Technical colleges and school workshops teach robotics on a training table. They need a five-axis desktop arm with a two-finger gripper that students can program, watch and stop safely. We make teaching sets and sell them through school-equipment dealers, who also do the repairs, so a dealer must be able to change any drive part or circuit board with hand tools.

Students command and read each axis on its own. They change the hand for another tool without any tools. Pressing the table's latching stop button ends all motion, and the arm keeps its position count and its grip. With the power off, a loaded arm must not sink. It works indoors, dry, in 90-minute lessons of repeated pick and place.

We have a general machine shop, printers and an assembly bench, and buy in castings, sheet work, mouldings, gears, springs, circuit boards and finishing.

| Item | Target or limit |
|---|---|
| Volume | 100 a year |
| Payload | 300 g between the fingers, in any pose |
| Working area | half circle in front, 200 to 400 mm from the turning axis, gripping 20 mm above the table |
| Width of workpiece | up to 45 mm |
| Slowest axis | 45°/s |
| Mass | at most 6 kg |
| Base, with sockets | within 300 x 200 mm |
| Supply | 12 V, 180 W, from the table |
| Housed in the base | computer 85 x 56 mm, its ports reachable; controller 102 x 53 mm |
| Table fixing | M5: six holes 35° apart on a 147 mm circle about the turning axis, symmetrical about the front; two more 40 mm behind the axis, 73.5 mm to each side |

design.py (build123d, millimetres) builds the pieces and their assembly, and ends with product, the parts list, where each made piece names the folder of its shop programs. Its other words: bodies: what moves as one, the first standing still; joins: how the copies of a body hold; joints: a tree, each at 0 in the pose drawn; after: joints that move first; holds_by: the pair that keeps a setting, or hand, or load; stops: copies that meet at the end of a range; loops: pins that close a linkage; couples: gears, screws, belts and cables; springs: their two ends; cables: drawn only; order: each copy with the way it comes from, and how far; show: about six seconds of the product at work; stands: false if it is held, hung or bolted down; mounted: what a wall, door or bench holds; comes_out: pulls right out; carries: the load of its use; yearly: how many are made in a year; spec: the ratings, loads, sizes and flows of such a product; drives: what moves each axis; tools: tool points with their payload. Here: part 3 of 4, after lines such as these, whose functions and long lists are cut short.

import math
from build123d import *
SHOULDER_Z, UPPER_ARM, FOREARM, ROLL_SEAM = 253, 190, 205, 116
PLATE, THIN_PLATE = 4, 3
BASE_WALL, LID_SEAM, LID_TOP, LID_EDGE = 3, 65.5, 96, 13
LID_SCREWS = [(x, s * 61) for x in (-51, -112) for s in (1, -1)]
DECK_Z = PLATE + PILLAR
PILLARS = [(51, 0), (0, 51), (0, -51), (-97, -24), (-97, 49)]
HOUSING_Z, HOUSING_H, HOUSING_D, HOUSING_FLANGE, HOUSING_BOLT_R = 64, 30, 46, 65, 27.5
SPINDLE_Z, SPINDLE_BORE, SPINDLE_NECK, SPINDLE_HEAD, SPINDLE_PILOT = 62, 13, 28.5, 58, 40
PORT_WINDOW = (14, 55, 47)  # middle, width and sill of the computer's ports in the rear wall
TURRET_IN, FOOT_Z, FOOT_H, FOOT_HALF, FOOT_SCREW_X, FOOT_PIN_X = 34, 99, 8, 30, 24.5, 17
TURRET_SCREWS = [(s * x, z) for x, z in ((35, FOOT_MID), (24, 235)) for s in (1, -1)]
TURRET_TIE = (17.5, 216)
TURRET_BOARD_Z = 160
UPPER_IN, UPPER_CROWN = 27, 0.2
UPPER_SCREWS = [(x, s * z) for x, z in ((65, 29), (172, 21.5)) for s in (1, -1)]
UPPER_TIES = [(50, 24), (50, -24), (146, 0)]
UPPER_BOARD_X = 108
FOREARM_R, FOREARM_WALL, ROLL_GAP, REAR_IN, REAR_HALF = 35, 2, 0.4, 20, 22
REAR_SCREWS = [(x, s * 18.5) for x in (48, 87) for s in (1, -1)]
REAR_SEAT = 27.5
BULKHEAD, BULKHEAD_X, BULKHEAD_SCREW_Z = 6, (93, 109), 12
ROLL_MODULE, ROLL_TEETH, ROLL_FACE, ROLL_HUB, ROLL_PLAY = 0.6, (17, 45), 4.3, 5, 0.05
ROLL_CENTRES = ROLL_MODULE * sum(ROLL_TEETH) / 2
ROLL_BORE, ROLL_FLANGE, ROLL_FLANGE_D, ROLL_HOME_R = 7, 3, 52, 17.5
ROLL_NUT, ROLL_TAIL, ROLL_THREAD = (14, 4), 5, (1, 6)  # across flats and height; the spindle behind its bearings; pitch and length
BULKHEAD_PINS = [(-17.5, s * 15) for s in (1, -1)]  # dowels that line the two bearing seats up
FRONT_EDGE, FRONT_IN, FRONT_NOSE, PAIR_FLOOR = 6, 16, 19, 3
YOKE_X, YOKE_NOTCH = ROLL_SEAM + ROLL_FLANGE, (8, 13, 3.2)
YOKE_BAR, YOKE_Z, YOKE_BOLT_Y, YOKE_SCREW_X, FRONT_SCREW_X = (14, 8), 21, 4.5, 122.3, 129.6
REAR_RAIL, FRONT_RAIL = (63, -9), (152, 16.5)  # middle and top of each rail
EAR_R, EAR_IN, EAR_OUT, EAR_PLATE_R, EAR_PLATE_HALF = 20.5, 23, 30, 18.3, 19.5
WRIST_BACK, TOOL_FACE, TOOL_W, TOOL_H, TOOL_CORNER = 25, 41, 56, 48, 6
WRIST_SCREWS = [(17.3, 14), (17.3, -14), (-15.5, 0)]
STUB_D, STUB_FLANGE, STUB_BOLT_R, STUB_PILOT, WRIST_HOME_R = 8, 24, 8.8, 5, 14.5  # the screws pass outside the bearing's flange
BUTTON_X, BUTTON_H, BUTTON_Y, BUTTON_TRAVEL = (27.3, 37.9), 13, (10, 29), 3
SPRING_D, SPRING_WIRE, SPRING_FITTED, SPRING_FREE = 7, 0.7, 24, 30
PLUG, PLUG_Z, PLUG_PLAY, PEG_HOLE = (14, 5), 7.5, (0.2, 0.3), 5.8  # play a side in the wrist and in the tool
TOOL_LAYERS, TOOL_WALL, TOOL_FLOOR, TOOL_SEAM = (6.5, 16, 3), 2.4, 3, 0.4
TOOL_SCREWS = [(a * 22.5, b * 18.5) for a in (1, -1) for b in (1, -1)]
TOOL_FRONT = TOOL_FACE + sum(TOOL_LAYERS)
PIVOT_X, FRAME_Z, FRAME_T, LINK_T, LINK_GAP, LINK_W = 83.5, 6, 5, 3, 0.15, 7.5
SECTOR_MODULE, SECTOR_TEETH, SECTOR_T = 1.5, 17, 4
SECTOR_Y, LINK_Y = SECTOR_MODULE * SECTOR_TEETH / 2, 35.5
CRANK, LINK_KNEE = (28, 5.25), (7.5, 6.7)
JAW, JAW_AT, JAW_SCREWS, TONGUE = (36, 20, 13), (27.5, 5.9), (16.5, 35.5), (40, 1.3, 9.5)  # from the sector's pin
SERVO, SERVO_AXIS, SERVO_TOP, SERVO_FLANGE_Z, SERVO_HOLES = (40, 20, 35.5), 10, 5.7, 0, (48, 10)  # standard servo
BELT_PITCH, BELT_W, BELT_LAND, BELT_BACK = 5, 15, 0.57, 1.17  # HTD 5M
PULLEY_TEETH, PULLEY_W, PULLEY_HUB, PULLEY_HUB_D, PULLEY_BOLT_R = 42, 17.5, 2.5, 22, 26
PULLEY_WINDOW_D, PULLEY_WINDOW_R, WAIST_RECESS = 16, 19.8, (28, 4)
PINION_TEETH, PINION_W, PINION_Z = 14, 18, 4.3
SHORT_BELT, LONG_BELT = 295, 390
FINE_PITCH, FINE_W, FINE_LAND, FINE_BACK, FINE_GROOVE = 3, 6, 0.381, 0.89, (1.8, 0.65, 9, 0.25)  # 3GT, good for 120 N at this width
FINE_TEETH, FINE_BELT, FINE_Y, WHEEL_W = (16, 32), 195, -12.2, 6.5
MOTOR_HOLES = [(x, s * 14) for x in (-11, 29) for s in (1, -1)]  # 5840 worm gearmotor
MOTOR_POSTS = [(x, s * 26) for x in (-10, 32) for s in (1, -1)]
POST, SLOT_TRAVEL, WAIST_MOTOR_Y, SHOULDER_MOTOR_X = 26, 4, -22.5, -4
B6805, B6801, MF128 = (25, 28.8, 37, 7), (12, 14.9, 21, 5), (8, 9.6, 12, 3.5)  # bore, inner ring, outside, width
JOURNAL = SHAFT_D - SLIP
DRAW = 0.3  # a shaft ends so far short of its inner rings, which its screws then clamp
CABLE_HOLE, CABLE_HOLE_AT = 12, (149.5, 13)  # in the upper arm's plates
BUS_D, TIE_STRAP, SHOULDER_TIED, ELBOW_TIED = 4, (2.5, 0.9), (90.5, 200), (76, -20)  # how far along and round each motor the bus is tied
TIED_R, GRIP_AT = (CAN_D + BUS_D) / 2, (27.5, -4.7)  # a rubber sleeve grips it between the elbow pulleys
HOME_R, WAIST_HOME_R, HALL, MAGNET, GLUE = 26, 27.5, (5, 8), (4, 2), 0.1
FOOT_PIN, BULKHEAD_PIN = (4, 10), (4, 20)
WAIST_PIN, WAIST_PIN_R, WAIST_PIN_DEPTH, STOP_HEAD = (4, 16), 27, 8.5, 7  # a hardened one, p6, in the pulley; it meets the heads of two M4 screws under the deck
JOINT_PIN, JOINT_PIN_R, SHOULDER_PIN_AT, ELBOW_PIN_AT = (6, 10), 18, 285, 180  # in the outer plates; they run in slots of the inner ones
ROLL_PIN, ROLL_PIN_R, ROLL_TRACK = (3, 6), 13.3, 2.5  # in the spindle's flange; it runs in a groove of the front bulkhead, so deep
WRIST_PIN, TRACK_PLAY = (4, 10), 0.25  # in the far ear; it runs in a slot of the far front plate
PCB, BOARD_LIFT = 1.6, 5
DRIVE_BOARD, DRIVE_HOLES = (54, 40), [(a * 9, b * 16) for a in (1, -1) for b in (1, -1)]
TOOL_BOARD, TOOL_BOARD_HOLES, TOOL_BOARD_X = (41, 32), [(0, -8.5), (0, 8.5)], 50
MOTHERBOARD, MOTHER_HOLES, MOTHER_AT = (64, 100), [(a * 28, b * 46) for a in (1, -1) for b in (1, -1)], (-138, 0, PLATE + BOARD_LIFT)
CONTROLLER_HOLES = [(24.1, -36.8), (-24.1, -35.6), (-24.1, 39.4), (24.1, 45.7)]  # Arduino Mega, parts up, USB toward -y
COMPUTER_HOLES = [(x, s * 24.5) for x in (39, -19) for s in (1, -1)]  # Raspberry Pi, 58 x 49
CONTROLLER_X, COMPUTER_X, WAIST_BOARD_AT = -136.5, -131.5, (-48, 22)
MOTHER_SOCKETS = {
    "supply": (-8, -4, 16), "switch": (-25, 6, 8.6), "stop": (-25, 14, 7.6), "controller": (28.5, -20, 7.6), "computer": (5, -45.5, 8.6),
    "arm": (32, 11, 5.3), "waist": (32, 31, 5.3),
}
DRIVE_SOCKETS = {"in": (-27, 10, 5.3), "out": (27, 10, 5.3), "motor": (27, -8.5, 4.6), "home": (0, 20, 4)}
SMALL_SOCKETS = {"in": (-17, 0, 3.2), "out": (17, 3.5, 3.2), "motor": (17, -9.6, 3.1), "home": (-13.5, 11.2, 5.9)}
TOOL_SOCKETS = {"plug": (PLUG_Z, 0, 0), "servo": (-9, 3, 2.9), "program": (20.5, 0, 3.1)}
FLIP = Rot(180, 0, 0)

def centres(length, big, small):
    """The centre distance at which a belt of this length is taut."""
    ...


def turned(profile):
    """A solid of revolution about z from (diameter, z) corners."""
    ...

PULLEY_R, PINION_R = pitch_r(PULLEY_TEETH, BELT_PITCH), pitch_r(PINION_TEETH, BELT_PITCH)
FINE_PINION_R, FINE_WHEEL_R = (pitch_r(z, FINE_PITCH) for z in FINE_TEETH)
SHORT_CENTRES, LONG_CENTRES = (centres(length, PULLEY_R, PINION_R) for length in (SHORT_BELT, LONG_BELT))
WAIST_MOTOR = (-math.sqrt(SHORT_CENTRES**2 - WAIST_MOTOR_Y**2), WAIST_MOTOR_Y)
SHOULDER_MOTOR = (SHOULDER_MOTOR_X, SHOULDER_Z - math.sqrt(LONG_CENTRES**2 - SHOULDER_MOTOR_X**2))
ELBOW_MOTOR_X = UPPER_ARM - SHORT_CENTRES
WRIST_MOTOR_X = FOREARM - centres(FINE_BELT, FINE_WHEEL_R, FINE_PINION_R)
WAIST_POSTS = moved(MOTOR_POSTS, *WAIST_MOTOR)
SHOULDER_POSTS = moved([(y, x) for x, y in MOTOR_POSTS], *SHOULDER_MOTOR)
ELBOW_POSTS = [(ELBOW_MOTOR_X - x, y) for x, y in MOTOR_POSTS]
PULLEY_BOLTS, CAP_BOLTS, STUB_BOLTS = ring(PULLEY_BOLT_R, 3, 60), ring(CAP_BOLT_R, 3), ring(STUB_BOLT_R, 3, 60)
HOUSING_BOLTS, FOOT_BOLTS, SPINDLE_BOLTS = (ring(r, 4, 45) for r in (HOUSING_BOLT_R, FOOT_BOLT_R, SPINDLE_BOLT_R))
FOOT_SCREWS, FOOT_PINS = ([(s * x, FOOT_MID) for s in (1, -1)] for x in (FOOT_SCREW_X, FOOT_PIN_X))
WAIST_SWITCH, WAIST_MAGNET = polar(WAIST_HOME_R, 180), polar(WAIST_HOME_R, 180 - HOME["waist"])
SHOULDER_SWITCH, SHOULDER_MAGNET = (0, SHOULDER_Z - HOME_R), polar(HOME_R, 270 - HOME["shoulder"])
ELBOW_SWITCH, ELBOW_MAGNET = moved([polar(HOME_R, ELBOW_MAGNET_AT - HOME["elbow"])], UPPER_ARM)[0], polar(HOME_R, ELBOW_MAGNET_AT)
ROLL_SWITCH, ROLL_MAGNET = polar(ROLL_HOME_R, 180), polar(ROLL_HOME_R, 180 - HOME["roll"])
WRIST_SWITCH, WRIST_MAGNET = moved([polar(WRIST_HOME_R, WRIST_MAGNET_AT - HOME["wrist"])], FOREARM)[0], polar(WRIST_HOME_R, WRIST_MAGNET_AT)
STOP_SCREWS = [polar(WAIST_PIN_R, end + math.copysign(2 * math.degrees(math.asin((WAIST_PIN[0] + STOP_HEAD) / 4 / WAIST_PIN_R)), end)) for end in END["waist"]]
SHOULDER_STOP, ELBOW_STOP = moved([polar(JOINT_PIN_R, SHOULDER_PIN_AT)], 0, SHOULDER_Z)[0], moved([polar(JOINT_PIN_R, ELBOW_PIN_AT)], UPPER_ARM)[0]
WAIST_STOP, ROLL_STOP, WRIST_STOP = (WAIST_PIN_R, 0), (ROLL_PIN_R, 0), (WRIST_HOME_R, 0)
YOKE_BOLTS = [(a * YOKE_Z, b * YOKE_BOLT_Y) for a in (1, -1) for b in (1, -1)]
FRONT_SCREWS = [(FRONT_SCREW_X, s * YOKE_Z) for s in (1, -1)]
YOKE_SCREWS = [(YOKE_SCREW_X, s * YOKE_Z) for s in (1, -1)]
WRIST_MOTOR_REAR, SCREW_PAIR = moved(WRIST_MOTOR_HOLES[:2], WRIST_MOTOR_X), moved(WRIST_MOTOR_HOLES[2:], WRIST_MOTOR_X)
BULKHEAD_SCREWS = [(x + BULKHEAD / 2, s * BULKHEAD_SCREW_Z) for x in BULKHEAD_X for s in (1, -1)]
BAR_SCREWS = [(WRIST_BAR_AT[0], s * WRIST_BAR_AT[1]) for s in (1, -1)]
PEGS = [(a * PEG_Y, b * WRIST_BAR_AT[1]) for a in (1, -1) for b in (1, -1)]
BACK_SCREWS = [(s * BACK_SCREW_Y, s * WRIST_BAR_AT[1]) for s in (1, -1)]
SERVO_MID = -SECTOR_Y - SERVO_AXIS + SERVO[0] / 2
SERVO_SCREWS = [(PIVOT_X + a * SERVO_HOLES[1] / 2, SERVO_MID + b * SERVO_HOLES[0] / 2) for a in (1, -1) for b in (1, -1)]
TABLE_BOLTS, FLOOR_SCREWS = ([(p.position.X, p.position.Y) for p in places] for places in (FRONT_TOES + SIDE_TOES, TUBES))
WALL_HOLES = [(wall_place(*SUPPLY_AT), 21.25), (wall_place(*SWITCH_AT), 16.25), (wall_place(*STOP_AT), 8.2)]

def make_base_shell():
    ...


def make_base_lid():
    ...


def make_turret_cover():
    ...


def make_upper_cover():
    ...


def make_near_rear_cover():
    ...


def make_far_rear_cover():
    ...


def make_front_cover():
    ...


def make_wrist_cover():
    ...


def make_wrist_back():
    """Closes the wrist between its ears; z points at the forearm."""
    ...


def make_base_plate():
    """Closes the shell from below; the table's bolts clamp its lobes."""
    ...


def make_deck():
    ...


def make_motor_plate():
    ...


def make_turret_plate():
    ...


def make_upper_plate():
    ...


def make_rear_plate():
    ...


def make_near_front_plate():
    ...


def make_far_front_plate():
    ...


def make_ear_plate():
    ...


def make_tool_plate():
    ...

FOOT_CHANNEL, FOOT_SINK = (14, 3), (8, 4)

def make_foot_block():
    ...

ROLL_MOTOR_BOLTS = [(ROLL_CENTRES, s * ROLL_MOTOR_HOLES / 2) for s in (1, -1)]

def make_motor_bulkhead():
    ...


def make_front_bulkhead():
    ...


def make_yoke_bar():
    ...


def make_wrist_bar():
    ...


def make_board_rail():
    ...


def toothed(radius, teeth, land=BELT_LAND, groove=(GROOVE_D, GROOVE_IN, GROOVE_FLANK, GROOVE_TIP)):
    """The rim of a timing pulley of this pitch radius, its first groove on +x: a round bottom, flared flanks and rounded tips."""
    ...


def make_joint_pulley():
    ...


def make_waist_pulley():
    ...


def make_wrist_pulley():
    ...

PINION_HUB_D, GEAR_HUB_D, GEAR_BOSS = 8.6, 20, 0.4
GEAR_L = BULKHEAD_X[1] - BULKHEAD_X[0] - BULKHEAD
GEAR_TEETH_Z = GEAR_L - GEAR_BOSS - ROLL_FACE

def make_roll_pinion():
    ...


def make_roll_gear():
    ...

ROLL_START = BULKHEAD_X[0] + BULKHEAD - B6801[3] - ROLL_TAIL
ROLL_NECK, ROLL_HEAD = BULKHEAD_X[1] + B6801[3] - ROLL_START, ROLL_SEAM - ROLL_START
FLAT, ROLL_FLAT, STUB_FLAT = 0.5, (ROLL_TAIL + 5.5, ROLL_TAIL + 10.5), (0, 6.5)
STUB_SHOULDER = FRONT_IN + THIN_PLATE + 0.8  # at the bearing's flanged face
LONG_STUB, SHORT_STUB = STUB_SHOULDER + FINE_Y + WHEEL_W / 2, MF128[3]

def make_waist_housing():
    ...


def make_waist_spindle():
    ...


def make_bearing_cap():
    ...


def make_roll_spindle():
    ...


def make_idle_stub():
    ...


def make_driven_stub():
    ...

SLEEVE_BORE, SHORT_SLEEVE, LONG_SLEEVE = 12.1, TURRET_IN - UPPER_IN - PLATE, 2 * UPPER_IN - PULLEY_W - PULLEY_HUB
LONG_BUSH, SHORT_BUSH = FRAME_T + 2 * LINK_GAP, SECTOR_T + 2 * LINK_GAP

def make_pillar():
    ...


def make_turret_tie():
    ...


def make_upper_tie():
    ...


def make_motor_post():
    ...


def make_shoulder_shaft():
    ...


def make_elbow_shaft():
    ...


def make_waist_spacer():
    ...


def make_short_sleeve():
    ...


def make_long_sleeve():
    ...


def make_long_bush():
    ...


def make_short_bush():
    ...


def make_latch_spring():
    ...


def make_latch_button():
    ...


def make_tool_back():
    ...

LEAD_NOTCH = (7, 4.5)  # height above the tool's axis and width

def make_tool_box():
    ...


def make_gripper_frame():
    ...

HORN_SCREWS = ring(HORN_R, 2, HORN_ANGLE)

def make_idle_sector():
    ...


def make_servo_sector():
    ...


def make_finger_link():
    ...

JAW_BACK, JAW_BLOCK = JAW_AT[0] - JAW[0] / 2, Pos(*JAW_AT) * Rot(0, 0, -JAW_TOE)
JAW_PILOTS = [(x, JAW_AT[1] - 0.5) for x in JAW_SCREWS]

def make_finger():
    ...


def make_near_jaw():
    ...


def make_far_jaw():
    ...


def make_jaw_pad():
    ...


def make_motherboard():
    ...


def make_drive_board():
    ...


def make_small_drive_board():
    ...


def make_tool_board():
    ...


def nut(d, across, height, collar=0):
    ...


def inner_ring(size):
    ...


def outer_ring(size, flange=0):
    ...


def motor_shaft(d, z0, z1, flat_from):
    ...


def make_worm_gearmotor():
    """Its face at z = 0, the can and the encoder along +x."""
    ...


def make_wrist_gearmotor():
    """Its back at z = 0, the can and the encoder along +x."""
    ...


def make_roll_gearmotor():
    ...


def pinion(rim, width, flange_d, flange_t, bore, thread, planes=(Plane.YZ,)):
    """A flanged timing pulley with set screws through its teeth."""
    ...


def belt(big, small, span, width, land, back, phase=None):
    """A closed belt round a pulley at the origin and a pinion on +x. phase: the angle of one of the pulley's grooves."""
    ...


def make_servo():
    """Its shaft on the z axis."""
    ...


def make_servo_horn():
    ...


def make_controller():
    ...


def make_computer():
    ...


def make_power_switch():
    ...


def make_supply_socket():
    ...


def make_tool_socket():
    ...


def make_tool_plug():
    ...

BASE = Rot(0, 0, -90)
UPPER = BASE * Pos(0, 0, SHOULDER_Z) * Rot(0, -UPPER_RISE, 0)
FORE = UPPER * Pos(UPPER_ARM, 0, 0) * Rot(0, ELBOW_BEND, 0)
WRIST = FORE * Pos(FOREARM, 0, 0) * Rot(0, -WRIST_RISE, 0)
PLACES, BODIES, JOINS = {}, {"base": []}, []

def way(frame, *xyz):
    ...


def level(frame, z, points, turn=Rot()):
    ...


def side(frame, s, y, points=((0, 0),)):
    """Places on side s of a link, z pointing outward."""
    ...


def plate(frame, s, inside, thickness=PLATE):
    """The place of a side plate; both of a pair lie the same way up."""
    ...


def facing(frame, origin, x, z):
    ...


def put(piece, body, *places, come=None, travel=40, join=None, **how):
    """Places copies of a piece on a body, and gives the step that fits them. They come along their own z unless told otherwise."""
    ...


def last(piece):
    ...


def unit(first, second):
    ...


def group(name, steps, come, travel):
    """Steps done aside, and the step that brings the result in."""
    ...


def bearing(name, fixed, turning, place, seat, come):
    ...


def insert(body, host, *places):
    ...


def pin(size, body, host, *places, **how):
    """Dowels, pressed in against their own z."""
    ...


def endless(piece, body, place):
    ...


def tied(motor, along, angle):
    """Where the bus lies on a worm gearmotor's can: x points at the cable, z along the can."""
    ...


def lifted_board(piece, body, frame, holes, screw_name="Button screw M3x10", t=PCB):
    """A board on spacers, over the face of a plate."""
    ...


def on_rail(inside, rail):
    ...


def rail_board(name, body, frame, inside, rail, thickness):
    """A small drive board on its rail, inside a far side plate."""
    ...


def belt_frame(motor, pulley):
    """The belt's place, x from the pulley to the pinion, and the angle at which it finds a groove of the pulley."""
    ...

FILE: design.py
def worm_drive(joint, body, motor, pulley, length, come):
    """Gearmotor, plate, pinion, posts and belt: the same unit for waist, shoulder and elbow. The belt slides sideways onto its pulley."""
    frame, phase = belt_frame(motor, pulley)
    turn = ((PULLEY_R * (phase - math.pi)) % BELT_PITCH - length / 2) / PINION_R
    rotor = frame * Pos(centres(length, PULLEY_R, PINION_R), 0, -PINION_Z - (PINION_W - BELT_W) / 2) * Rot(0, 0, math.degrees(turn))
    behind = joint == "elbow"
    steps = [
        unit(put("Worm gearmotor", body, motor), put("Worm gearmotor shaft", joint + " motor", rotor)),
        put("Motor plate", body, motor),
        put("Countersunk screw M4x10", body, *level(motor, PLATE, MOTOR_HOLES)),
        put("Pinion 5M", joint + " motor", rotor * Pos(0, 0, PINION_Z)),
        *[put("Set screw M4x4", joint + " motor", rotor * Rot(0, 0, a) * Pos(tip + 4, 0, PINION_Z + PINION_W / 2) * Rot(0, 90, 0)) for a, tip in ((0, 4 - FLAT), (-90, 4))],
        put("Motor post", body, *(level(motor, 0, MOTOR_POSTS, FLIP) if behind else level(motor, PLATE, MOTOR_POSTS))),
        put("Button screw M4x10", body, *(level(motor, PLATE, MOTOR_POSTS) if behind else level(motor, 0, MOTOR_POSTS, FLIP))),
        endless(joint.title() + " belt", body, frame),
    ]
    return group(joint + " drive", steps, come, 70)


def shaft(joint, body, frame, inside, come):
    """It goes in before the screws of the pulleys, and lines their bores up with the plates'."""
    return put(joint.title() + " shaft", body, *side(frame, 1, DRAW - inside - B6801[3]), come=come, travel=130)


def short_sleeve(body, frame, s, inside):
    return put("Short sleeve", body, *side(frame, s, inside - SHORT_SLEEVE))


def bearing_cap(joint, fixed, turning, frame, s, inside):
    """One of the two bearings of shoulder or elbow, in its cap."""
    cap = side(frame, s, inside)[0]
    steps = [put("Bearing cap", fixed, cap), bearing("6801", fixed, turning, cap, last("Bearing cap"), way(frame, 0, -s, 0))]
    return [*group(f"{joint} cap {s}", steps, way(frame, 0, s, 0), 40), put("Button screw M3x8", fixed, *level(cap, 2 * PLATE, CAP_BOLTS))]


def shaft_end(body, frame, s, inside):
    return [put("Shaft washer", body, *side(frame, s, inside + B6801[3])), put("Button screw M5x10", body, *side(frame, s, inside + B6801[3] + 1.2))]


def joint_pin(body, host, frame, s, inside, at):
    return pin(JOINT_PIN, body, host, *side(frame, -s, -inside - PLATE, [at]))


def covers(pieces, body, frame, turn, screws):
    steps = []
    for s, piece in zip((1, -1), pieces):
        steps += [put(piece, body, frame * (turn if s < 0 else Rot()), come=way(frame, 0, s, 0), travel=90)]
        steps += [put(name[s < 0] if isinstance(name, tuple) else name, body, *side(frame, s, y, points)) for name, y, points in screws]
    return steps


ABOVE, BELOW, NEAR, FAR = [0, 0, 1], [0, 0, -1], [1, 0, 0], [-1, 0, 0]
WAIST_DRIVE = BASE * Pos(*WAIST_MOTOR, DECK_Z - POST - PLATE)
SHOULDER_DRIVE = facing(BASE, (SHOULDER_MOTOR[0], TURRET_IN - POST - PLATE, SHOULDER_MOTOR[1]), (0, 0, 1), (0, 1, 0))
ELBOW_DRIVE = facing(UPPER, (ELBOW_MOTOR_X, POST - UPPER_IN, 0), (-1, 0, 0), (0, 1, 0))
ROLL_DRIVE = facing(FORE, (BULKHEAD_X[0], 0, ROLL_CENTRES), (0, 0, 1), (1, 0, 0))
WRIST_DRIVE = FORE * Pos(WRIST_MOTOR_X, FRONT_IN, 0) * Rot(90, 0, 0)
WAIST_PULLEY = BASE * Pos(0, 0, HOUSING_Z - PULLEY_W - PULLEY_HUB)
SHOULDER_PULLEY, ELBOW_PULLEY = side(UPPER, -1, -UPPER_IN)[0], side(FORE, -1, -REAR_IN)[0]
BELTS = {"Waist belt": belt_frame(WAIST_DRIVE, WAIST_PULLEY), "Shoulder belt": belt_frame(SHOULDER_DRIVE, SHOULDER_PULLEY), "Elbow belt": belt_frame(ELBOW_DRIVE, ELBOW_PULLEY)}
SHOULDER_AXIS, ELBOW_AXIS = BASE * Pos(0, 0, SHOULDER_Z), UPPER * Pos(UPPER_ARM, 0, 0)
TURRET_STRAP, UPPER_STRAP = tied(SHOULDER_DRIVE, *SHOULDER_TIED), tied(ELBOW_DRIVE, *ELBOW_TIED)
SUPPLY, SWITCH, STOP = (BASE * place.location for place, _ in WALL_HOLES)
MOTHER = BASE * Pos(*MOTHER_AT)
WAIST_BOARD = BASE * Pos(*WAIST_BOARD_AT, PLATE)
SHOULDER_BOARD = facing(BASE, (0, -TURRET_IN - PLATE, TURRET_BOARD_Z), (0, 0, 1), (0, -1, 0))
ELBOW_BOARD = side(UPPER, -1, UPPER_IN + PLATE, [(UPPER_BOARD_X, 0)])[0]
CONTROLLER, COMPUTER = BASE * Pos(CONTROLLER_X, 0, DECK_Z + PLATE), BASE * Pos(COMPUTER_X, PORT_WINDOW[0], DECK_Z) * FLIP
TOOL = WRIST * Plane.YZ.location
TOOL_PCB = TOOL * Pos(0, 0, TOOL_BOARD_X) * Rot(0, 0, 90)

def base_steps():
    housing, top = BASE * Pos(0, 0, HOUSING_Z), DECK_Z + PLATE
    steps = [
        {"put": put("Base shell", "base", BASE)["put"]},
        insert("base", "Base shell-1", *level(BASE, PLATE, FLOOR_SCREWS, FLIP)),
        insert("base", "Base shell-1", *level(BASE, LID_SEAM, LID_SCREWS)),
        put("Supply socket", "base", SUPPLY),
        put("Supply nut", "base", SUPPLY * Pos(0, 0, -BASE_WALL) * FLIP, travel=25),
        put("Power switch", "base", SWITCH),
        put("Panel nut", "base", SWITCH * Pos(0, 0, -BASE_WALL) * FLIP, travel=20),
        put("Stop socket", "base", STOP),
        put("Socket nut", "base", STOP * Pos(0, 0, -BASE_WALL) * FLIP, travel=15),
    ]
    steps += group("base frame", [
        put("Base plate", "base", BASE),
        *lifted_board("Motherboard", "base", MOTHER * Pos(0, 0, -BOARD_LIFT), MOTHER_HOLES),
        *lifted_board("Drive board", "base", WAIST_BOARD, DRIVE_HOLES),
        put("Pillar", "base", *level(BASE, PLATE, PILLARS)),
        put("Countersunk screw M4x10", "base", *level(BASE, 0, PILLARS, FLIP)),
    ], BELOW, 80)
    steps += [put("Countersunk screw M3x8", "base", *level(BASE, 0, FLOOR_SCREWS, FLIP))]
    steps += group("deck", [
        put("Deck", "base", BASE * Pos(0, 0, DECK_Z)),
        put("Home switch", "base", BASE * Pos(*WAIST_SWITCH, HOUSING_Z), come=BELOW, join=("Deck-1", "glue")),
        *group("waist bearings", [
            put("Waist housing", "base", housing),
            bearing("6805", "base", "turret", housing, "Waist housing-1", BELOW),
            put("Waist spacer", "turret", housing * Pos(0, 0, B6805[3])),
            bearing("6805", "base", "turret", housing * Pos(0, 0, HOUSING_H - B6805[3]), "Waist housing-1", ABOVE),
        ], ABOVE, 40),
        put("Button screw M4x8", "base", *level(BASE, top + PLATE, HOUSING_BOLTS)),
        put("Lead liner", "base", BASE * Pos(*WAIST_SWITCH, top + PLATE), join=("Waist housing-1", "glue")),
        put("Stop screw M4x8", "base", *level(BASE, DECK_Z, STOP_SCREWS, FLIP)),
        put("Waist spindle", "turret", BASE * Pos(0, 0, SPINDLE_Z), travel=50),
        *group("waist pulley", [
            put("Waist pulley", "turret", WAIST_PULLEY),
            put("Home magnet", "turret", WAIST_PULLEY * Pos(*WAIST_MAGNET, PULLEY_W - MAGNET[1]), join=("Waist pulley-1", "glue")),
            pin(WAIST_PIN, "turret", "Waist pulley-1", WAIST_PULLEY * Pos(*WAIST_STOP, PULLEY_W - WAIST_PIN_DEPTH)),
        ], BELOW, 40),
        put("Cap screw M3x20", "turret", *level(WAIST_PULLEY, WAIST_RECESS[1], SPINDLE_BOLTS, FLIP)),
        put("Waist liner", "turret", WAIST_PULLEY * Pos(0, 0, WAIST_RECESS[1]) * FLIP, travel=60, join=("Waist pulley-1", "glue")),
        *lifted_board("Computer", "base", COMPUTER, COMPUTER_HOLES, "Cap screw M2.5x10", 1.4),
        *worm_drive("waist", "base", WAIST_DRIVE, WAIST_PULLEY, SHORT_BELT, BELOW),
        put("Button screw M4x10", "base", *level(BASE, top, WAIST_POSTS)),
        *lifted_board("Controller", "base", CONTROLLER, CONTROLLER_HOLES),
    ], ABOVE, 90)
    steps += [put("Button screw M4x10", "base", *level(BASE, top, PILLARS))]
    return steps + [put("Base lid", "base", BASE, travel=60), put("Button screw M3x8", "base", *level(BASE, LID_SEAM + 3, LID_SCREWS))]


def shoulder_steps():
    """Turret and upper arm are built from the belts' side across, so that the belt goes on while the far side is open."""
    body, outside = "upper arm", TURRET_IN + PLATE
    return [
        *group("foot", [
            put("Foot block", "turret", BASE * Pos(0, 0, FOOT_Z)),
            *[pin(FOOT_PIN, "turret", "Foot block-1", *side(BASE, s, outside - FOOT_PIN[1], FOOT_PINS[:1])) for s in (1, -1)],
            *[put("Diamond pin", "turret", *side(BASE, s, outside - FOOT_PIN[1], FOOT_PINS[1:]), join=("Foot block-1", "press")) for s in (1, -1)],
        ], ABOVE, 40),
        put("Cap screw M4x8", "turret", *level(BASE, FOOT_Z + FOOT_H - FOOT_SINK[1], FOOT_BOLTS)),
        *group("near turret side", [
            put("Turret plate", "turret", plate(BASE, 1, TURRET_IN)),
            joint_pin("turret", "Turret plate-1", BASE, 1, TURRET_IN, SHOULDER_STOP),
            *bearing_cap("shoulder", "turret", body, SHOULDER_AXIS, 1, TURRET_IN),
            put("Turret tie", "turret", *side(BASE, -1, -TURRET_IN, [TURRET_TIE])),
            put("Button screw M4x10", "turret", *side(BASE, 1, outside, [TURRET_TIE])),
        ], NEAR, 110),
        put("Button screw M4x10", "turret", *side(BASE, 1, outside, FOOT_SCREWS)),
        *group("near upper side", [
            put("Upper arm plate", body, plate(UPPER, 1, UPPER_IN)),
            joint_pin(body, "Upper arm plate-1", UPPER, 1, UPPER_IN, ELBOW_STOP),
            put("Joint pulley", body, SHOULDER_PULLEY),
            shaft("shoulder", body, SHOULDER_AXIS, TURRET_IN, FAR),
            put("Button screw M4x10", body, *side(UPPER, 1, UPPER_IN + PLATE, PULLEY_BOLTS)),
            short_sleeve(body, SHOULDER_AXIS, 1, TURRET_IN),
        ], FAR, 90),
        *shaft_end(body, SHOULDER_AXIS, 1, TURRET_IN),
        put("Long sleeve", body, *side(UPPER, 1, -UPPER_IN), come=FAR, travel=60),
        *worm_drive("shoulder", "turret", SHOULDER_DRIVE, SHOULDER_PULLEY, LONG_BELT, FAR),
        put("Button screw M4x10", "turret", *side(BASE, 1, outside, SHOULDER_POSTS)),
        put("Cable tie", "turret", TURRET_STRAP, join=("Worm gearmotor-2", "tie"), in_place="tied"),
    ]


def elbow_steps():
    """The elbow is built aside, from the far plate across; it then slides onto the shoulder's shaft, and the far turret plate closes all."""
    body, fore, outside = "upper arm", "rear forearm", UPPER_IN + PLATE
    return [
        *group("elbow", [
            put("Upper arm plate", body, plate(UPPER, -1, UPPER_IN)),
            joint_pin(body, "Upper arm plate-2", UPPER, -1, UPPER_IN, ELBOW_STOP),
            put("Home switch", body, *side(UPPER, -1, UPPER_IN, [ELBOW_SWITCH]), join=("Upper arm plate-2", "glue")),
            put("Home magnet", body, *side(UPPER, -1, outside - MAGNET[1], [SHOULDER_MAGNET]), join=("Upper arm plate-2", "glue")),
            put("Bus grommet", body, *side(UPPER, -1, outside, [CABLE_HOLE_AT])),
            *bearing_cap("elbow", body, fore, ELBOW_AXIS, -1, UPPER_IN),
            *group("far forearm side", [
                put("Rear forearm plate", fore, plate(FORE, -1, REAR_IN)),
                put("Home magnet", fore, *side(FORE, -1, REAR_IN + PLATE - MAGNET[1], [ELBOW_MAGNET]), join=("Rear forearm plate-1", "glue")),
                put("Joint pulley", fore, *side(FORE, 1, -REAR_IN)),
                shaft("elbow", fore, ELBOW_AXIS, UPPER_IN, NEAR),
                put("Button screw M4x10", fore, *side(FORE, -1, REAR_IN + PLATE, PULLEY_BOLTS)),
                short_sleeve(fore, ELBOW_AXIS, -1, UPPER_IN),
                *rail_board("roll board", fore, FORE, REAR_IN, REAR_RAIL, PLATE),
            ], NEAR, 70),
            *shaft_end(fore, ELBOW_AXIS, -1, UPPER_IN),
            put("Upper arm tie", body, *side(UPPER, 1, -UPPER_IN, UPPER_TIES), travel=70),
            *worm_drive("elbow", body, ELBOW_DRIVE, ELBOW_PULLEY, SHORT_BELT, NEAR),
            put("Button screw M4x10", body, *side(UPPER, -1, outside, ELBOW_POSTS + UPPER_TIES)),
            put("Cable tie", body, UPPER_STRAP, join=("Worm gearmotor-3", "tie"), in_place="tied"),
            *lifted_board("Drive board", body, ELBOW_BOARD, DRIVE_HOLES),
            put("Cable grip", fore, facing(FORE, (GRIP_AT[0], 0, GRIP_AT[1]), (0, 1, 0), (1, 0, 0)), come=NEAR),
            put("Joint pulley", fore, ELBOW_PULLEY, come=NEAR),
            put("Rear forearm plate", fore, plate(FORE, 1, REAR_IN), come=NEAR),
            put("Button screw M4x10", fore, *side(FORE, 1, REAR_IN + PLATE, PULLEY_BOLTS)),
        ], FAR, 90),
        put("Button screw M4x10", body, *side(UPPER, 1, outside, UPPER_TIES)),
        short_sleeve(fore, ELBOW_AXIS, 1, UPPER_IN),
        *bearing_cap("elbow", body, fore, ELBOW_AXIS, 1, UPPER_IN),
        *shaft_end(fore, ELBOW_AXIS, 1, UPPER_IN),
        short_sleeve(body, SHOULDER_AXIS, -1, TURRET_IN),
        *group("far turret side", [
            put("Turret plate", "turret", plate(BASE, -1, TURRET_IN)),
            joint_pin("turret", "Turret plate-2", BASE, -1, TURRET_IN, SHOULDER_STOP),
            put("Home switch", "turret", *side(BASE, -1, TURRET_IN, [SHOULDER_SWITCH]), join=("Turret plate-2", "glue")),
            *bearing_cap("shoulder", "turret", body, SHOULDER_AXIS, -1, TURRET_IN),
            *lifted_board("Drive board", "turret", SHOULDER_BOARD, DRIVE_HOLES),
        ], FAR, 60),
        put("Button screw M4x10", "turret", *side(BASE, -1, TURRET_IN + PLATE, FOOT_SCREWS + [TURRET_TIE])),
        *shaft_end(body, SHOULDER_AXIS, -1, TURRET_IN),
    ]


def roll_steps(body, spindle):
    """Both bulkheads and the gear are stacked on the spindle; its nut clamps the gear between the bearings' inner rings."""
    fixed, ahead, behind = "rear forearm", way(FORE, 1, 0, 0), way(FORE, -1, 0, 0)
    first = facing(FORE, (BULKHEAD_X[0], 0, 0), (0, 0, 1), (1, 0, 0))
    second = facing(FORE, (BULKHEAD_X[1] + BULKHEAD, 0, 0), (0, 0, 1), (-1, 0, 0))
    seat, small = Pos(0, 0, BULKHEAD - B6801[3]), ROLL_DRIVE * Pos(0, 0, BULKHEAD + GEAR_TEETH_Z - ROLL_HUB)
    return [
        *group("front bulkhead", [
            put("Front bulkhead", fixed, second),
            bearing("6801", fixed, body, second * seat, "Front bulkhead-1", behind),
            put("Home switch", fixed, second * Pos(*ROLL_SWITCH), join=("Front bulkhead-1", "glue")),
        ], behind, 40),
        put("Roll gear", body, first * Pos(0, 0, BULKHEAD), come=behind),
        put("Set screw M3x4", body, facing(first, (FLAT - JOURNAL / 2 - 4, 0, BULKHEAD + (GEAR_BOSS + GEAR_TEETH_Z) / 2), (0, 0, 1), (-1, 0, 0))),
        *group("roll drive", [
            put("Motor bulkhead", fixed, first),
            bearing("6801", fixed, body, first * seat, "Motor bulkhead-1", ahead),
            pin(BULKHEAD_PIN, fixed, "Motor bulkhead-1", *level(first, BULKHEAD + (GEAR_L - BULKHEAD_PIN[1]) / 2, BULKHEAD_PINS)),
            put("Lead grommet", fixed, first * Pos(*ROLL_SWITCH) * FLIP),
            unit(put("Roll gearmotor", fixed, ROLL_DRIVE, come=behind), put("Roll gearmotor shaft", "roll motor", ROLL_DRIVE)),
            put("Cap screw M2.5x10", fixed, *level(first, BULKHEAD, ROLL_MOTOR_BOLTS)),
            put("Roll pinion", "roll motor", small),
            put("Set screw M2.5x3", "roll motor", small * Pos(2 - FLAT + 3, 0, ROLL_HUB / 2) * Rot(0, 90, 0)),
        ], behind, 40),
        put("Spindle nut", body, spindle * Pos(0, 0, ROLL_TAIL) * FLIP, travel=60),
    ]


def front_steps():
    body, outside = "front forearm", FRONT_IN + THIN_PLATE
    spindle = facing(FORE, (ROLL_START, 0, 0), (0, 0, 1), (1, 0, 0))
    small, wheel = WRIST_DRIVE * Pos(0, 0, FRONT_IN - FINE_Y), side(WRIST, -1, -FINE_Y)[0]
    race = lambda s: side(FORE, -s, -STUB_SHOULDER, [(FOREARM, 0)])[0]
    return [
        *group(body, [
            put("Roll spindle", body, spindle),
            put("Home magnet", body, spindle * Pos(*ROLL_MAGNET, ROLL_HEAD), join=("Roll spindle-1", "glue")),
            pin(ROLL_PIN, body, "Roll spindle-1", spindle * Pos(*ROLL_STOP, ROLL_HEAD + ROLL_FLANGE - ROLL_PIN[1])),
            put("Roll liner", body, spindle * FLIP, join=("Roll spindle-1", "glue")),
            put("Yoke bar", body, *[FORE * Pos(YOKE_X, 0, s * YOKE_Z) for s in (1, -1)], come=way(FORE, 1, 0, 0)),
            put("Countersunk screw M3x8", body, *level(spindle, ROLL_HEAD, YOKE_BOLTS, FLIP)),
            *roll_steps(body, spindle),
            *group("wrist drive", [
                put("Near front plate", body, plate(FORE, 1, FRONT_IN, THIN_PLATE)),
                bearing("MF128", body, "wrist", race(1), "Near front plate-1", NEAR),
                put("Home switch", body, *side(FORE, -1, -outside, [WRIST_SWITCH]), join=("Near front plate-1", "glue")),
                unit(put("Wrist gearmotor", body, WRIST_DRIVE), put("Wrist gearmotor shaft", "wrist motor", WRIST_DRIVE)),
                put("Button screw M3x8", body, *side(FORE, 1, outside, WRIST_MOTOR_REAR)),
                put("Pinion 3GT", "wrist motor", small * Pos(0, 0, -4.2)),
                put("Set screw M3x3", "wrist motor", small * Pos(3 - FLAT + 3, 0) * Rot(0, 90, 0), come=way(small, 1, 0, 0), travel=12),  # it ends below the belt's teeth
                endless("Wrist belt", body, facing(FORE, (FOREARM, FINE_Y - FINE_W / 2, 0), (-1, 0, 0), (0, 1, 0))),
            ], NEAR, 70),
            put("Button screw M3x8", body, *side(FORE, 1, outside, YOKE_SCREWS)),
            *group("far front side", [
                put("Far front plate", body, plate(FORE, -1, FRONT_IN, THIN_PLATE)),
                bearing("MF128", body, "wrist", race(-1), "Far front plate-1", FAR),
                put("Driven stub", "wrist", *side(WRIST, -1, STUB_SHOULDER - LONG_STUB)),
                put("Wrist pulley", "wrist", wheel * Pos(0, 0, -WHEEL_W / 2), come=NEAR),
                put("Set screw M3x6", "wrist", wheel * Pos(STUB_D / 2 - FLAT + 6, 0) * Rot(0, 90, 0)),
                *rail_board("wrist board", body, FORE, FRONT_IN, FRONT_RAIL, THIN_PLATE),
            ], FAR, 60),
            put("Button screw M3x8", body, *side(FORE, -1, outside, YOKE_SCREWS)),
        ], way(FORE, 1, 0, 0), 90),
        *[put("Button screw M3x10", "rear forearm", *side(FORE, s, REAR_IN + PLATE, BULKHEAD_SCREWS)) for s in (1, -1)],
        put("Idle stub", "wrist", *side(WRIST, 1, STUB_SHOULDER - SHORT_STUB)),
    ]


def cover_steps():
    seat = FRONT_IN + THIN_PLATE
    return [
        *covers(["Turret cover"] * 2, "turret", BASE, Rot(0, 0, 180), [("Button screw M3x8", TURRET_IN + PLATE + 4, TURRET_SCREWS)]),
        *covers(["Near rear forearm cover", "Far rear forearm cover"], "rear forearm", FORE, Rot(), [("Button screw M3x8", REAR_SEAT, REAR_SCREWS)]),
        *covers(["Upper arm cover"] * 2, "upper arm", UPPER, FLIP, [("Button screw M3x8", UPPER_IN + PLATE + 4, UPPER_SCREWS)]),
        *covers(["Front forearm cover"] * 2, "front forearm", FORE, FLIP, [("Button screw M3x10", seat + 2, FRONT_SCREWS), (("Cap screw M3x12", "Cap screw M3x6"), seat + PAIR_FLOOR, SCREW_PAIR)]),
    ]


def wrist_steps():
    outside, ahead, below = EAR_IN + THIN_PLATE, way(WRIST, 1, 0, 0), way(WRIST, 0, 0, -1)
    steps = [put("Ear plate", "wrist", *side(WRIST, 1, EAR_IN))]
    steps += group("far ear", [put("Ear plate", "wrist", *side(WRIST, -1, EAR_IN)), pin(WRIST_PIN, "wrist", "Ear plate-2", *side(WRIST, 1, -outside, [WRIST_STOP]))], FAR, 40)
    steps += [put("Countersunk screw M3x6", "wrist", *side(WRIST, s, outside, STUB_BOLTS)) for s in (1, -1)]
    steps += [put("Home magnet", "wrist", *side(WRIST, 1, EAR_IN, [WRIST_MAGNET]), join=("Ear plate-1", "glue"))]
    back = facing(WRIST, (WRIST_BACK, 0, 0), (0, -1, 0), (-1, 0, 0))
    steps += group("wrist bars", [
        put("Wrist back", "wrist", back),
        put("Wrist bar", "wrist", *[WRIST * Pos(x, 0, z) * (FLIP if z > 0 else Rot()) for x, z in BAR_SCREWS], come=ahead),
        put("Countersunk screw M3x10", "wrist", *level(back, 0, BACK_SCREWS)),
    ], ahead, 40)
    steps += [put("Countersunk screw M3x8", "wrist", *side(WRIST, s, outside, BAR_SCREWS)) for s in (1, -1)]
    steps += group("latch", [
        put("Tool plate", "wrist", TOOL * Pos(0, 0, TOOL_FACE - THIN_PLATE)),
        put("Tool socket", "wrist", TOOL * Pos(0, PLUG_Z, TOOL_FACE), join=("Tool plate-1", "glue")),
        put("Latch button", "near button", WRIST, path=[way(WRIST, 0, 0.2 - BUTTON_TRAVEL, 0), way(WRIST, -30, 0, 0)]),
        put("Latch button", "far button", WRIST * FLIP, path=[way(WRIST, 0, BUTTON_TRAVEL - 0.2, 0), way(WRIST, -30, 0, 0)]),
        put("Latch spring", "wrist", *side(WRIST, 1, -SPRING_FITTED / 2, [(sum(BUTTON_X) / 2, 0)]), come=below),
    ], ahead, 40)
    steps += [put("Locating pin", "wrist", *level(TOOL, TOOL_FACE, PEGS))]
    return steps + covers(["Wrist cover"] * 2, "wrist", WRIST, FLIP, [("Button screw M3x5", outside + 2, WRIST_SCREWS)])


def gripper_steps():
    above, below, top = way(WRIST, 0, 0, 1), way(WRIST, 0, 0, -1), FRAME_Z + FRAME_T
    servo, idle = WRIST * Pos(PIVOT_X, -SECTOR_Y), WRIST * Pos(PIVOT_X, SECTOR_Y)
    steps = [
        put("Gripper frame", "tool", WRIST),
        insert("tool", "Gripper frame-1", idle * Pos(0, 0, top)),
        *group("tool box", [
            put("Tool back", "tool", TOOL * Pos(0, 0, TOOL_FACE)),
            insert("tool", "Tool back-1", *level(TOOL, TOOL_FACE + TOOL_LAYERS[0], TOOL_SCREWS)),
            *group("tool board", [
                put("Tool board", "tool", TOOL_PCB),
                put("Tool plug", "tool", TOOL * Pos(0, PLUG_Z, TOOL_FACE), come=way(WRIST, -1, 0, 0), join=("Tool board-1", "solder")),
            ], way(WRIST, 1, 0, 0), 30),
            put("Tapping screw 2.2x6.5", "tool", *level(TOOL_PCB, PCB, TOOL_BOARD_HOLES)),
            put("Tool box", "tool", TOOL * Pos(0, 0, TOOL_FACE + TOOL_LAYERS[0])),
        ], way(WRIST, -1, 0, 0), 30),
        put("Black screw M3x25", "tool", *level(TOOL, TOOL_FRONT, TOOL_SCREWS), travel=60),  # the servo is plugged in first, and waits on its lead
        unit(put("Servo", "tool", servo, come=below), put("Servo horn", "far sector", servo)),
        put("Tapping screw 2.9x9.5", "tool", *level(WRIST, SERVO_FLANGE_Z - 2.5, SERVO_SCREWS, FLIP)),
        put("Servo sector", "far sector", servo * Pos(0, 0, top + LINK_GAP)),
        put("Button screw M2.5x8", "far sector", *level(servo, top + LINK_GAP + SECTOR_T, HORN_SCREWS)),
        put("Short bush", "tool", idle * Pos(0, 0, top)),
        put("Idle sector", "near sector", idle * Pos(0, 0, top + LINK_GAP)),
        put("Slotted screw M3x8", "tool", idle * Pos(0, 0, top + SHORT_BUSH)),
    ]
    for s, name in ((1, "near"), (-1, "far")):
        finger, link = name + " finger", name + " link"
        knuckle, pins = WRIST * Pos(PIVOT_X + CRANK[0], s * (SECTOR_Y + CRANK[1])), [(PIVOT_X, s * LINK_Y), (PIVOT_X + CRANK[0], s * (LINK_Y + CRANK[1]))]
        lying = lambda frame, z, t: frame * Pos(0, 0, z + t * (s < 0)) * (FLIP if s < 0 else Rot())
        steps += [
            *group(finger, [
                put("Finger", finger, lying(knuckle, FRAME_Z, FRAME_T)),
                put(name.title() + " jaw", finger, knuckle * Pos(0, 0, FRAME_Z), come=way(WRIST, 1, 0, 0), travel=50),
                put("Tapping screw 2.2x6.5", finger, *level(knuckle, FRAME_Z + (FRAME_T + JAW[2]) / 2 - 2.2, [(x, s * y) for x, y in JAW_PILOTS])),
                put("Jaw pad", finger, *side(lying(knuckle, FRAME_Z + FRAME_T / 2, 0) * JAW_BLOCK, -1, JAW[1] / 2), join=(f"{name.title()} jaw-1", "glue")),
            ], below, 40),
            put("Short bush", finger, knuckle * Pos(0, 0, top)),
            put("Slotted screw M3x14", finger, knuckle * Pos(0, 0, top + SHORT_BUSH)),
            put("Locknut M3", finger, knuckle * Pos(0, 0, FRAME_Z) * FLIP),
            put("Long bush", link, *level(WRIST, FRAME_Z - LINK_GAP, pins)),
            put("Finger link", link, lying(WRIST * Pos(*pins[0]), top + LINK_GAP, LINK_T), come=above),
            put("Slotted screw M3x16", link, *level(WRIST, top + LINK_GAP + LINK_T, pins)),
            put("Finger link", link, lying(WRIST * Pos(*pins[0]), FRAME_Z - LINK_GAP - LINK_T, LINK_T), come=below),
            put("Locknut M3", link, *level(WRIST, FRAME_Z - LINK_GAP - LINK_T, pins, FLIP)),
        ]
    steps = group("gripper", steps, way(WRIST, 1, 0, 0), 30)
    steps[-1]["aside"] = {f"Latch button-{k}": way(WRIST, 0, s * (0.2 - BUTTON_TRAVEL), 0) for k, s in ((1, 1), (2, -1))}
    return steps


ORDER = base_steps() + shoulder_steps() + elbow_steps() + front_steps() + cover_steps() + wrist_steps() + gripper_steps()


def copies(piece, shape):
    return [place * shape for place in PLACES[piece]]


def timing_belt(name, span):
    return belt(PULLEY_R, PINION_R, span, BELT_W, BELT_LAND, BELT_BACK, BELTS[name][1])


def on(body, frame, *corners):
    return [(body, (frame * Pos(*corner)).position) for corner in corners]


def cable(d, finish, *legs):
    """A cable from corner to corner, each rounded to four diameters where its legs have the room."""
    bodies, at = zip(*[corner for leg in legs for corner in leg])
    ways = [(b - a).normalized() for a, b in zip(at, at[1:])]
    wants = [0, *[4 * d * math.tan(math.radians(a.get_angle(b)) / 2) for a, b in zip(ways, ways[1:])], 0]
    share = [min(1, 0.98 * (b - a).length / (wants[k] + wants[k + 1] or 1)) for k, (a, b) in enumerate(zip(at, at[1:]))]
    through = [(bodies[0], at[0], ways[0])]
    for k in range(1, len(ways)):
        t = wants[k] * min(share[k - 1], share[k])
        through += [(bodies[k], at[k] - ways[k - 1] * t, ways[k - 1]), (bodies[k], at[k] + ways[k] * t, ways[k])]
    through.append((bodies[-1], at[-1], ways[-1]))
    through = [p for k, p in enumerate(through) if k in (0, len(through) - 1) or min((p[1] - q[1]).length for q in (through[k - 1], through[-1])) > 0.8]
    return {"d": d, "finish": finish, "through": [[body, [round(v, 2) for v in p], [round(v, 4) for v in w]] for body, p, w in through]}


LIFT, SUNK = Pos(0, 0, BOARD_LIFT), (-3, 0, 0)  # a motor's plug sits deep in its socket
ROLL_BOARD, WRIST_BOARD = on_rail(REAR_IN, REAR_RAIL), on_rail(FRONT_IN, FRONT_RAIL)
BOARDS = {
    "mother": ("base", MOTHER, MOTHER_SOCKETS),
    "waist": ("base", WAIST_BOARD * LIFT, DRIVE_SOCKETS),
    "shoulder": ("turret", SHOULDER_BOARD * LIFT, DRIVE_SOCKETS),
    "elbow": ("upper arm", ELBOW_BOARD * LIFT, DRIVE_SOCKETS),
    "roll": ("rear forearm", ROLL_BOARD, SMALL_SOCKETS),
    "wrist": ("front forearm", WRIST_BOARD, SMALL_SOCKETS),
}


def plug(board, socket, out, shift=(0, 0, 0)):
    """The mouth of a socket, and the first corner at this offset from it."""
    body, frame, sockets = BOARDS[board]
    return on(body, frame * Pos(*sockets[socket]) * Pos(*shift), (0, 0, 0), out)


SHEATH, RIBBON, RED = "black rubber", "grey plastic", "red plastic"
CABLES = [  # each ends in a keyed plug or a soldered tag; only the controller's plug is drawn
    # supply, switch, stop socket, computer and controller
    *[cable(3, colour, on("base", SUPPLY, (4 * s, 0, -19), (4 * s, 0, -34 + 2.5 * s)), plug("mother", "supply", (0, 0, 17), (-2.5 * s, 0, 0))[::-1]) for s, colour in ((-1, RED), (1, SHEATH))],
    *[cable(1.6, RED, plug("mother", "switch", (0, 0, 7), (1.25 * s, 0, 0)), on("base", SWITCH, (3.5 * s, 0, -27), (3.5 * s, 0, -17))) for s in (1, -1)],
    cable(2, SHEATH, plug("mother", "stop", (0, 0, 23)), on("base", STOP, (0, 0, -27), (0, 0, -13))),
    cable(3, SHEATH, plug("mother", "computer", (0, 0, 15)), on("base", COMPUTER * LIFT, (4.5, 24.5, 25), (4.5, 24.5, 10))),
    cable(1.2, RIBBON, plug("mother", "controller", (0, 0, 8)), on("base", BASE, (-106.5, -22, 40), (-106.5, -22, 88)), on("base", CONTROLLER * LIFT, (12.5, -8, 9), (12.5, 14, 4.3), (12.5, 27, 4.3))),
    # The bus: loose cores in a sleeve, whose contacts go into their plugs after threading. It twists in the waist spindle, bows between
    # two ties behind the shoulder, wraps the hubs between the elbow pulleys, loops round the roll board so that the roll twists a long
    # run of it, and curls once in the nose.
    cable(4, SHEATH, plug("mother", "waist", (11, 0, 0)), plug("waist", "in", (-11, 0, 0))[::-1]),
    cable(4, SHEATH, plug("mother", "arm", (12, 0, 0)), on("base", BASE, (-76, 8, 26), (0, 1, 26)), on("turret", BASE, (0, 1, 107.9), (-3, -26, 107.9)), plug("shoulder", "in", (-15, 0, 0))[::-1]),
    cable(
        4, SHEATH, plug("shoulder", "out", (12, 0, 0)), on("turret", TURRET_STRAP, (TIED_R, 0, -18), (TIED_R, 0, 8)), on("turret", BASE, (-29, 1, 254)),
        on("upper arm", UPPER, (0, -3, 30)), on("upper arm", UPPER_STRAP, (TIED_R, 0, 9), (TIED_R, 0, -17)), plug("elbow", "in", (-9, 0, 0))[::-1],
    ),
    cable(3, SHEATH, plug("elbow", "out", (14.5, 4, 2.5)), on("upper arm", UPPER, (149.5, 0, 13), (203, 0, 23)), on("rear forearm", FORE, (12, 0, 22), (18, 0, GRIP_AT[1]), (37, 0, GRIP_AT[1])), plug("roll", "in", (-1, 0, 0))[:1]),
    cable(
        3, SHEATH, plug("roll", "out", (7, 0, 0)), on("rear forearm", FORE, (87, -1, -24), (48, 2, -24), (44, 15.5, -12), (48, 13, 1), (66, 0, 0), (84, 0, 0)),
        on("front forearm", FORE, (125.5, 0, -1)), plug("wrist", "in", (-8.7, 0, 0))[::-1],
    ),
    cable(
        2, SHEATH, plug("wrist", "out", (6, 0, 0)), on("front forearm", FORE, (185, -7, 19.6), (204, -7, 19.6), (204, 14, 19), (180, 14, 17.2), (180, -5, 15.8), (209, -2, 16)),
        on("wrist", WRIST, (18, 0, PLUG_Z), (TOOL_FACE - 8, 0, PLUG_Z)),
    ),
    # motors with their encoders
    cable(1.5, RIBBON, plug("waist", "motor", (9, 0, 0), SUNK), on("base", BASE, (-8, 14, 11), (41, 14, 11)), on("base", WAIST_DRIVE, (111, 0, -12.5), (103, 0, -12.5))),
    cable(1.5, RIBBON, plug("shoulder", "motor", (13, 0, 0), SUNK), on("turret", BASE, (8, -25, 204)), on("turret", SHOULDER_DRIVE, (98, 11.3, -28.7), (98, 7.7, -23.6))),
    cable(1.5, RIBBON, plug("elbow", "motor", (10, 0, 0), SUNK), on("upper arm", UPPER, (142, -40.6, -24), (82, -38, -24), (69, -36, -16.5), (57, -22, -16.5), (36, -22, -16.5)), on("upper arm", ELBOW_DRIVE, (98, -19, -17.6), (98, -13, -16))),
    cable(1.2, RIBBON, plug("roll", "motor", (8, 0, 0)), on("rear forearm", FORE, (88, -14, 3), (43.5, -14, 3), (43.5, -6, 11.7))),

    cable(1.2, RIBBON, plug("wrist", "motor", (8, 0, 0)), on("front forearm", FORE, (179, -6, 11), (WRIST_MOTOR_X + 60, -6, 12), (WRIST_MOTOR_X + 66, -3, 8.9))),
    # home switches
    cable(1, RIBBON, plug("waist", "home", (0, 5, 0)), on("base", BASE, (-48, 42, 40), (-48, 42, 83), (*WAIST_SWITCH, 83), (*WAIST_SWITCH, HOUSING_Z + HALL[1]))),
    cable(1, RIBBON, plug("shoulder", "home", (0, 7, 0)), on("turret", BASE, (-27, -47, 210), (0, -47, SHOULDER_Z - HOME_R), (0, -TURRET_IN - HALL[1], SHOULDER_Z - HOME_R))),
    cable(1, RIBBON, plug("elbow", "home", (0, 6, 0)), on("upper arm", UPPER, (156, -42, 24), (ELBOW_SWITCH[0], -42, ELBOW_SWITCH[1]), (ELBOW_SWITCH[0], -UPPER_IN - HALL[1], ELBOW_SWITCH[1]))),
    cable(1, RIBBON, plug("roll", "home", (0, 0, 3.5)), on("rear forearm", FORE, (41, 6.7, 0), (41, 6.7, -15), (80, 6.7, -15), (89, 0, -ROLL_HOME_R), (BULKHEAD_X[1] + BULKHEAD - HALL[1], 0, -ROLL_HOME_R))),
    cable(
        1, RIBBON, plug("wrist", "home", (0, 0, 3.5)),
        on("front forearm", FORE, (150, 10.7, 23.5), (175, 10.7, 20), (186, 5, 14.5), (WRIST_SWITCH[0], 5, WRIST_SWITCH[1]), (WRIST_SWITCH[0], FRONT_IN + THIN_PLATE - HALL[1], WRIST_SWITCH[1])),
    ),
    # the servo's lead
    *[
        cable(
            1.1, colour, on("tool", WRIST * Pos(0.9 * k, 0, 0.9 * k), (PIVOT_X, SERVO_MID - SERVO[0] / 2, -25), (PIVOT_X, -33, -25), (72, -42, -2), (70, -41, 17), (61.3, -34, 15), (61.3, -31.5, LEAD_NOTCH[0]), (61.3, -22, LEAD_NOTCH[0])),
            on("tool", TOOL_PCB * Pos(*TOOL_SOCKETS["servo"]) * Pos(1.3 * k, 0), (0, 19, 0), (0, 0, 0)),
        )
        for k, colour in ((1, "#e07020 plastic"), (0, "#c03018 plastic"), (-1, "#6a3a22 plastic"))
    ],
]


if __name__ == "__main__":
    assembly = Compound(children=[
        *copies("Base shell", make_base_shell()),  # Base shell
        *copies("Base lid", make_base_lid()),  # Base lid
        *copies("Turret cover", make_turret_cover()),  # Turret cover
        *copies("Upper arm cover", make_upper_cover()),  # Upper arm cover
        *copies("Near rear forearm cover", make_near_rear_cover()),  # Near rear forearm cover
        *copies("Far rear forearm cover", make_far_rear_cover()),  # Far rear forearm cover
        *copies("Front forearm cover", make_front_cover()),  # Front forearm cover
        *copies("Wrist cover", make_wrist_cover()),  # Wrist cover
        *copies("Wrist back", make_wrist_back()),  # Wrist back
        *copies("Base plate", make_base_plate()),  # Base plate
        *copies("Deck", make_deck()),  # Deck
        *copies("Motor plate", make_motor_plate()),  # Motor plate
        *copies("Turret plate", make_turret_plate()),  # Turret plate
        *copies("Upper arm plate", make_upper_plate()),  # Upper arm plate
        *copies("Rear forearm plate", make_rear_plate()),  # Rear forearm plate
        *copies("Near front plate", make_near_front_plate()),  # Near front plate
        *copies("Far front plate", make_far_front_plate()),  # Far front plate
        *copies("Ear plate", make_ear_plate()),  # Ear plate
        *copies("Tool plate", make_tool_plate()),  # Tool plate
        *copies("Foot block", make_foot_block()),  # Foot block
        *copies("Motor bulkhead", make_motor_bulkhead()),  # Motor bulkhead
        *copies("Front bulkhead", make_front_bulkhead()),  # Front bulkhead
        *copies("Yoke bar", make_yoke_bar()),  # Yoke bar
        *copies("Wrist bar", make_wrist_bar()),  # Wrist bar
        *copies("Joint pulley", make_joint_pulley()),  # Joint pulley
        *copies("Waist pulley", make_waist_pulley()),  # Waist pulley
        *copies("Waist housing", make_waist_housing()),  # Waist housing
        *copies("Waist spindle", make_waist_spindle()),  # Waist spindle
        *copies("Bearing cap", make_bearing_cap()),  # Bearing cap
        *copies("Roll spindle", make_roll_spindle()),  # Roll spindle
        *copies("Pillar", make_pillar()),  # Pillar
        *copies("Turret tie", make_turret_tie()),  # Turret tie
        *copies("Upper arm tie", make_upper_tie()),  # Upper arm tie
        *copies("Motor post", make_motor_post()),  # Motor post
        *copies("Waist spacer", make_waist_spacer()),  # Waist spacer
        *copies("Short sleeve", make_short_sleeve()),  # Short sleeve
        *copies("Long sleeve", make_long_sleeve()),  # Long sleeve
        *copies("Shoulder shaft", make_shoulder_shaft()),  # Shoulder shaft
        *copies("Elbow shaft", make_elbow_shaft()),  # Elbow shaft
        *copies("Idle stub", make_idle_stub()),  # Idle stub
        *copies("Driven stub", make_driven_stub()),  # Driven stub
        *copies("Roll pinion", make_roll_pinion()),  # Roll pinion
        *copies("Roll gear", make_roll_gear()),  # Roll gear
        *copies("Long bush", make_long_bush()),  # Long bush
        *copies("Short bush", make_short_bush()),  # Short bush
        *copies("Latch spring", make_latch_spring()),  # Latch spring
        *copies("Board rail", make_board_rail()),  # Board rail
        *copies("Latch button", make_latch_button()),  # Latch button
        *copies("Tool back", make_tool_back()),  # Tool back
        *copies("Tool box", make_tool_box()),  # Tool box
        *copies("Gripper frame", make_gripper_frame()),  # Gripper frame
        *copies("Near jaw", make_near_jaw()),  # Near jaw
        *copies("Far jaw", make_far_jaw()),  # Far jaw
        *copies("Jaw pad", make_jaw_pad()),  # Jaw pad
        *copies("Idle sector", make_idle_sector()),  # Idle sector
        *copies("Servo sector", make_servo_sector()),  # Servo sector
        *copies("Finger link", make_finger_link()),  # Finger link
        *copies("Finger", make_finger()),  # Finger
        *copies("Motherboard", make_motherboard()),  # Motherboard
        *copies("Drive board", make_drive_board()),  # Drive board
        *copies("Small drive board", make_small_drive_board()),  # Small drive board
        *copies("Tool board", make_tool_board()),  # Tool board
        *copies("Worm gearmotor", make_worm_gearmotor()),  # Worm gearmotor
        *copies("Worm gearmotor shaft", motor_shaft(8, -19.9, 21, 6)),  # Worm gearmotor shaft
        *copies("Roll gearmotor", make_roll_gearmotor()),  # Roll gearmotor
        *copies("Roll gearmotor shaft", motor_shaft(4, -9.9, 14, 4)),  # Roll gearmotor shaft
        *copies("Wrist gearmotor", make_wrist_gearmotor()),  # Wrist gearmotor
        *copies("Wrist gearmotor shaft", motor_shaft(6, 4.1, 32, 23)),  # Wrist gearmotor shaft
        *copies("Servo", make_servo()),  # Servo
        *copies("Servo horn", make_servo_horn()),  # Servo horn
        *copies("Pinion 5M", pinion(toothed(PINION_R, PINION_TEETH), PINION_W, 27, 1, 8, 4, (Plane.YZ, Plane.XZ))),  # Pinion 5M
        *copies("Pinion 3GT", pinion(toothed(FINE_PINION_R, FINE_TEETH[0], FINE_LAND, FINE_GROOVE), 8.4, 19, 0.7, 6, 3)),  # Pinion 3GT
        *copies("Wrist pulley", make_wrist_pulley()),  # Wrist pulley
        *copies("Waist belt", timing_belt("Waist belt", SHORT_CENTRES)),  # Waist belt
        *copies("Shoulder belt", timing_belt("Shoulder belt", LONG_CENTRES)),  # Shoulder belt
        *copies("Elbow belt", timing_belt("Elbow belt", SHORT_CENTRES)),  # Elbow belt
        *copies("Wrist belt", belt(FINE_WHEEL_R, FINE_PINION_R, FOREARM - WRIST_MOTOR_X, FINE_W, FINE_LAND, FINE_BACK)),  # Wrist belt
        *copies("Bearing 6805 outer ring", outer_ring(B6805)),  # Bearing 6805 outer ring
        *copies("Bearing 6805 inner ring", inner_ring(B6805)),  # Bearing 6805 inner ring
        *copies("Bearing 6801 outer ring", outer_ring(B6801)),  # Bearing 6801 outer ring
        *copies("Bearing 6801 inner ring", inner_ring(B6801)),  # Bearing 6801 inner ring
        *copies("Bearing MF128 outer ring", outer_ring(MF128, 13.6)),  # Bearing MF128 outer ring
        *copies("Bearing MF128 inner ring", inner_ring(MF128)),  # Bearing MF128 inner ring
        *copies("Home switch", turned([(0, 0), (HALL[0], 0), HALL, (0, HALL[1])])),  # Home switch
        *copies("Home magnet", turned([(0, 0), (MAGNET[0], 0), MAGNET, (0, MAGNET[1])])),  # Home magnet
        *copies("Controller", make_controller()),  # Controller
        *copies("Computer", make_computer()),  # Computer
        *copies("Supply socket", make_supply_socket()),  # Supply socket
        *copies("Supply nut", nut(21, 25, 5)),  # Supply nut
        *copies("Socket nut", nut(8, 13, 4)),  # Socket nut
        *copies("Power switch", make_power_switch()),  # Power switch
        *copies("Stop socket", turned([(0, -13), (6.5, -13), (6.5, -8), (8, -8), (8, 0), (10.5, 0), (10.5, 2), (6, 2), (6, -5), (0, -5)])),  # Stop socket
        *copies("Panel nut", nut(16, 19, 3)),  # Panel nut
        *copies("Tool socket", make_tool_socket()),  # Tool socket
        *copies("Tool plug", make_tool_plug()),  # Tool plug
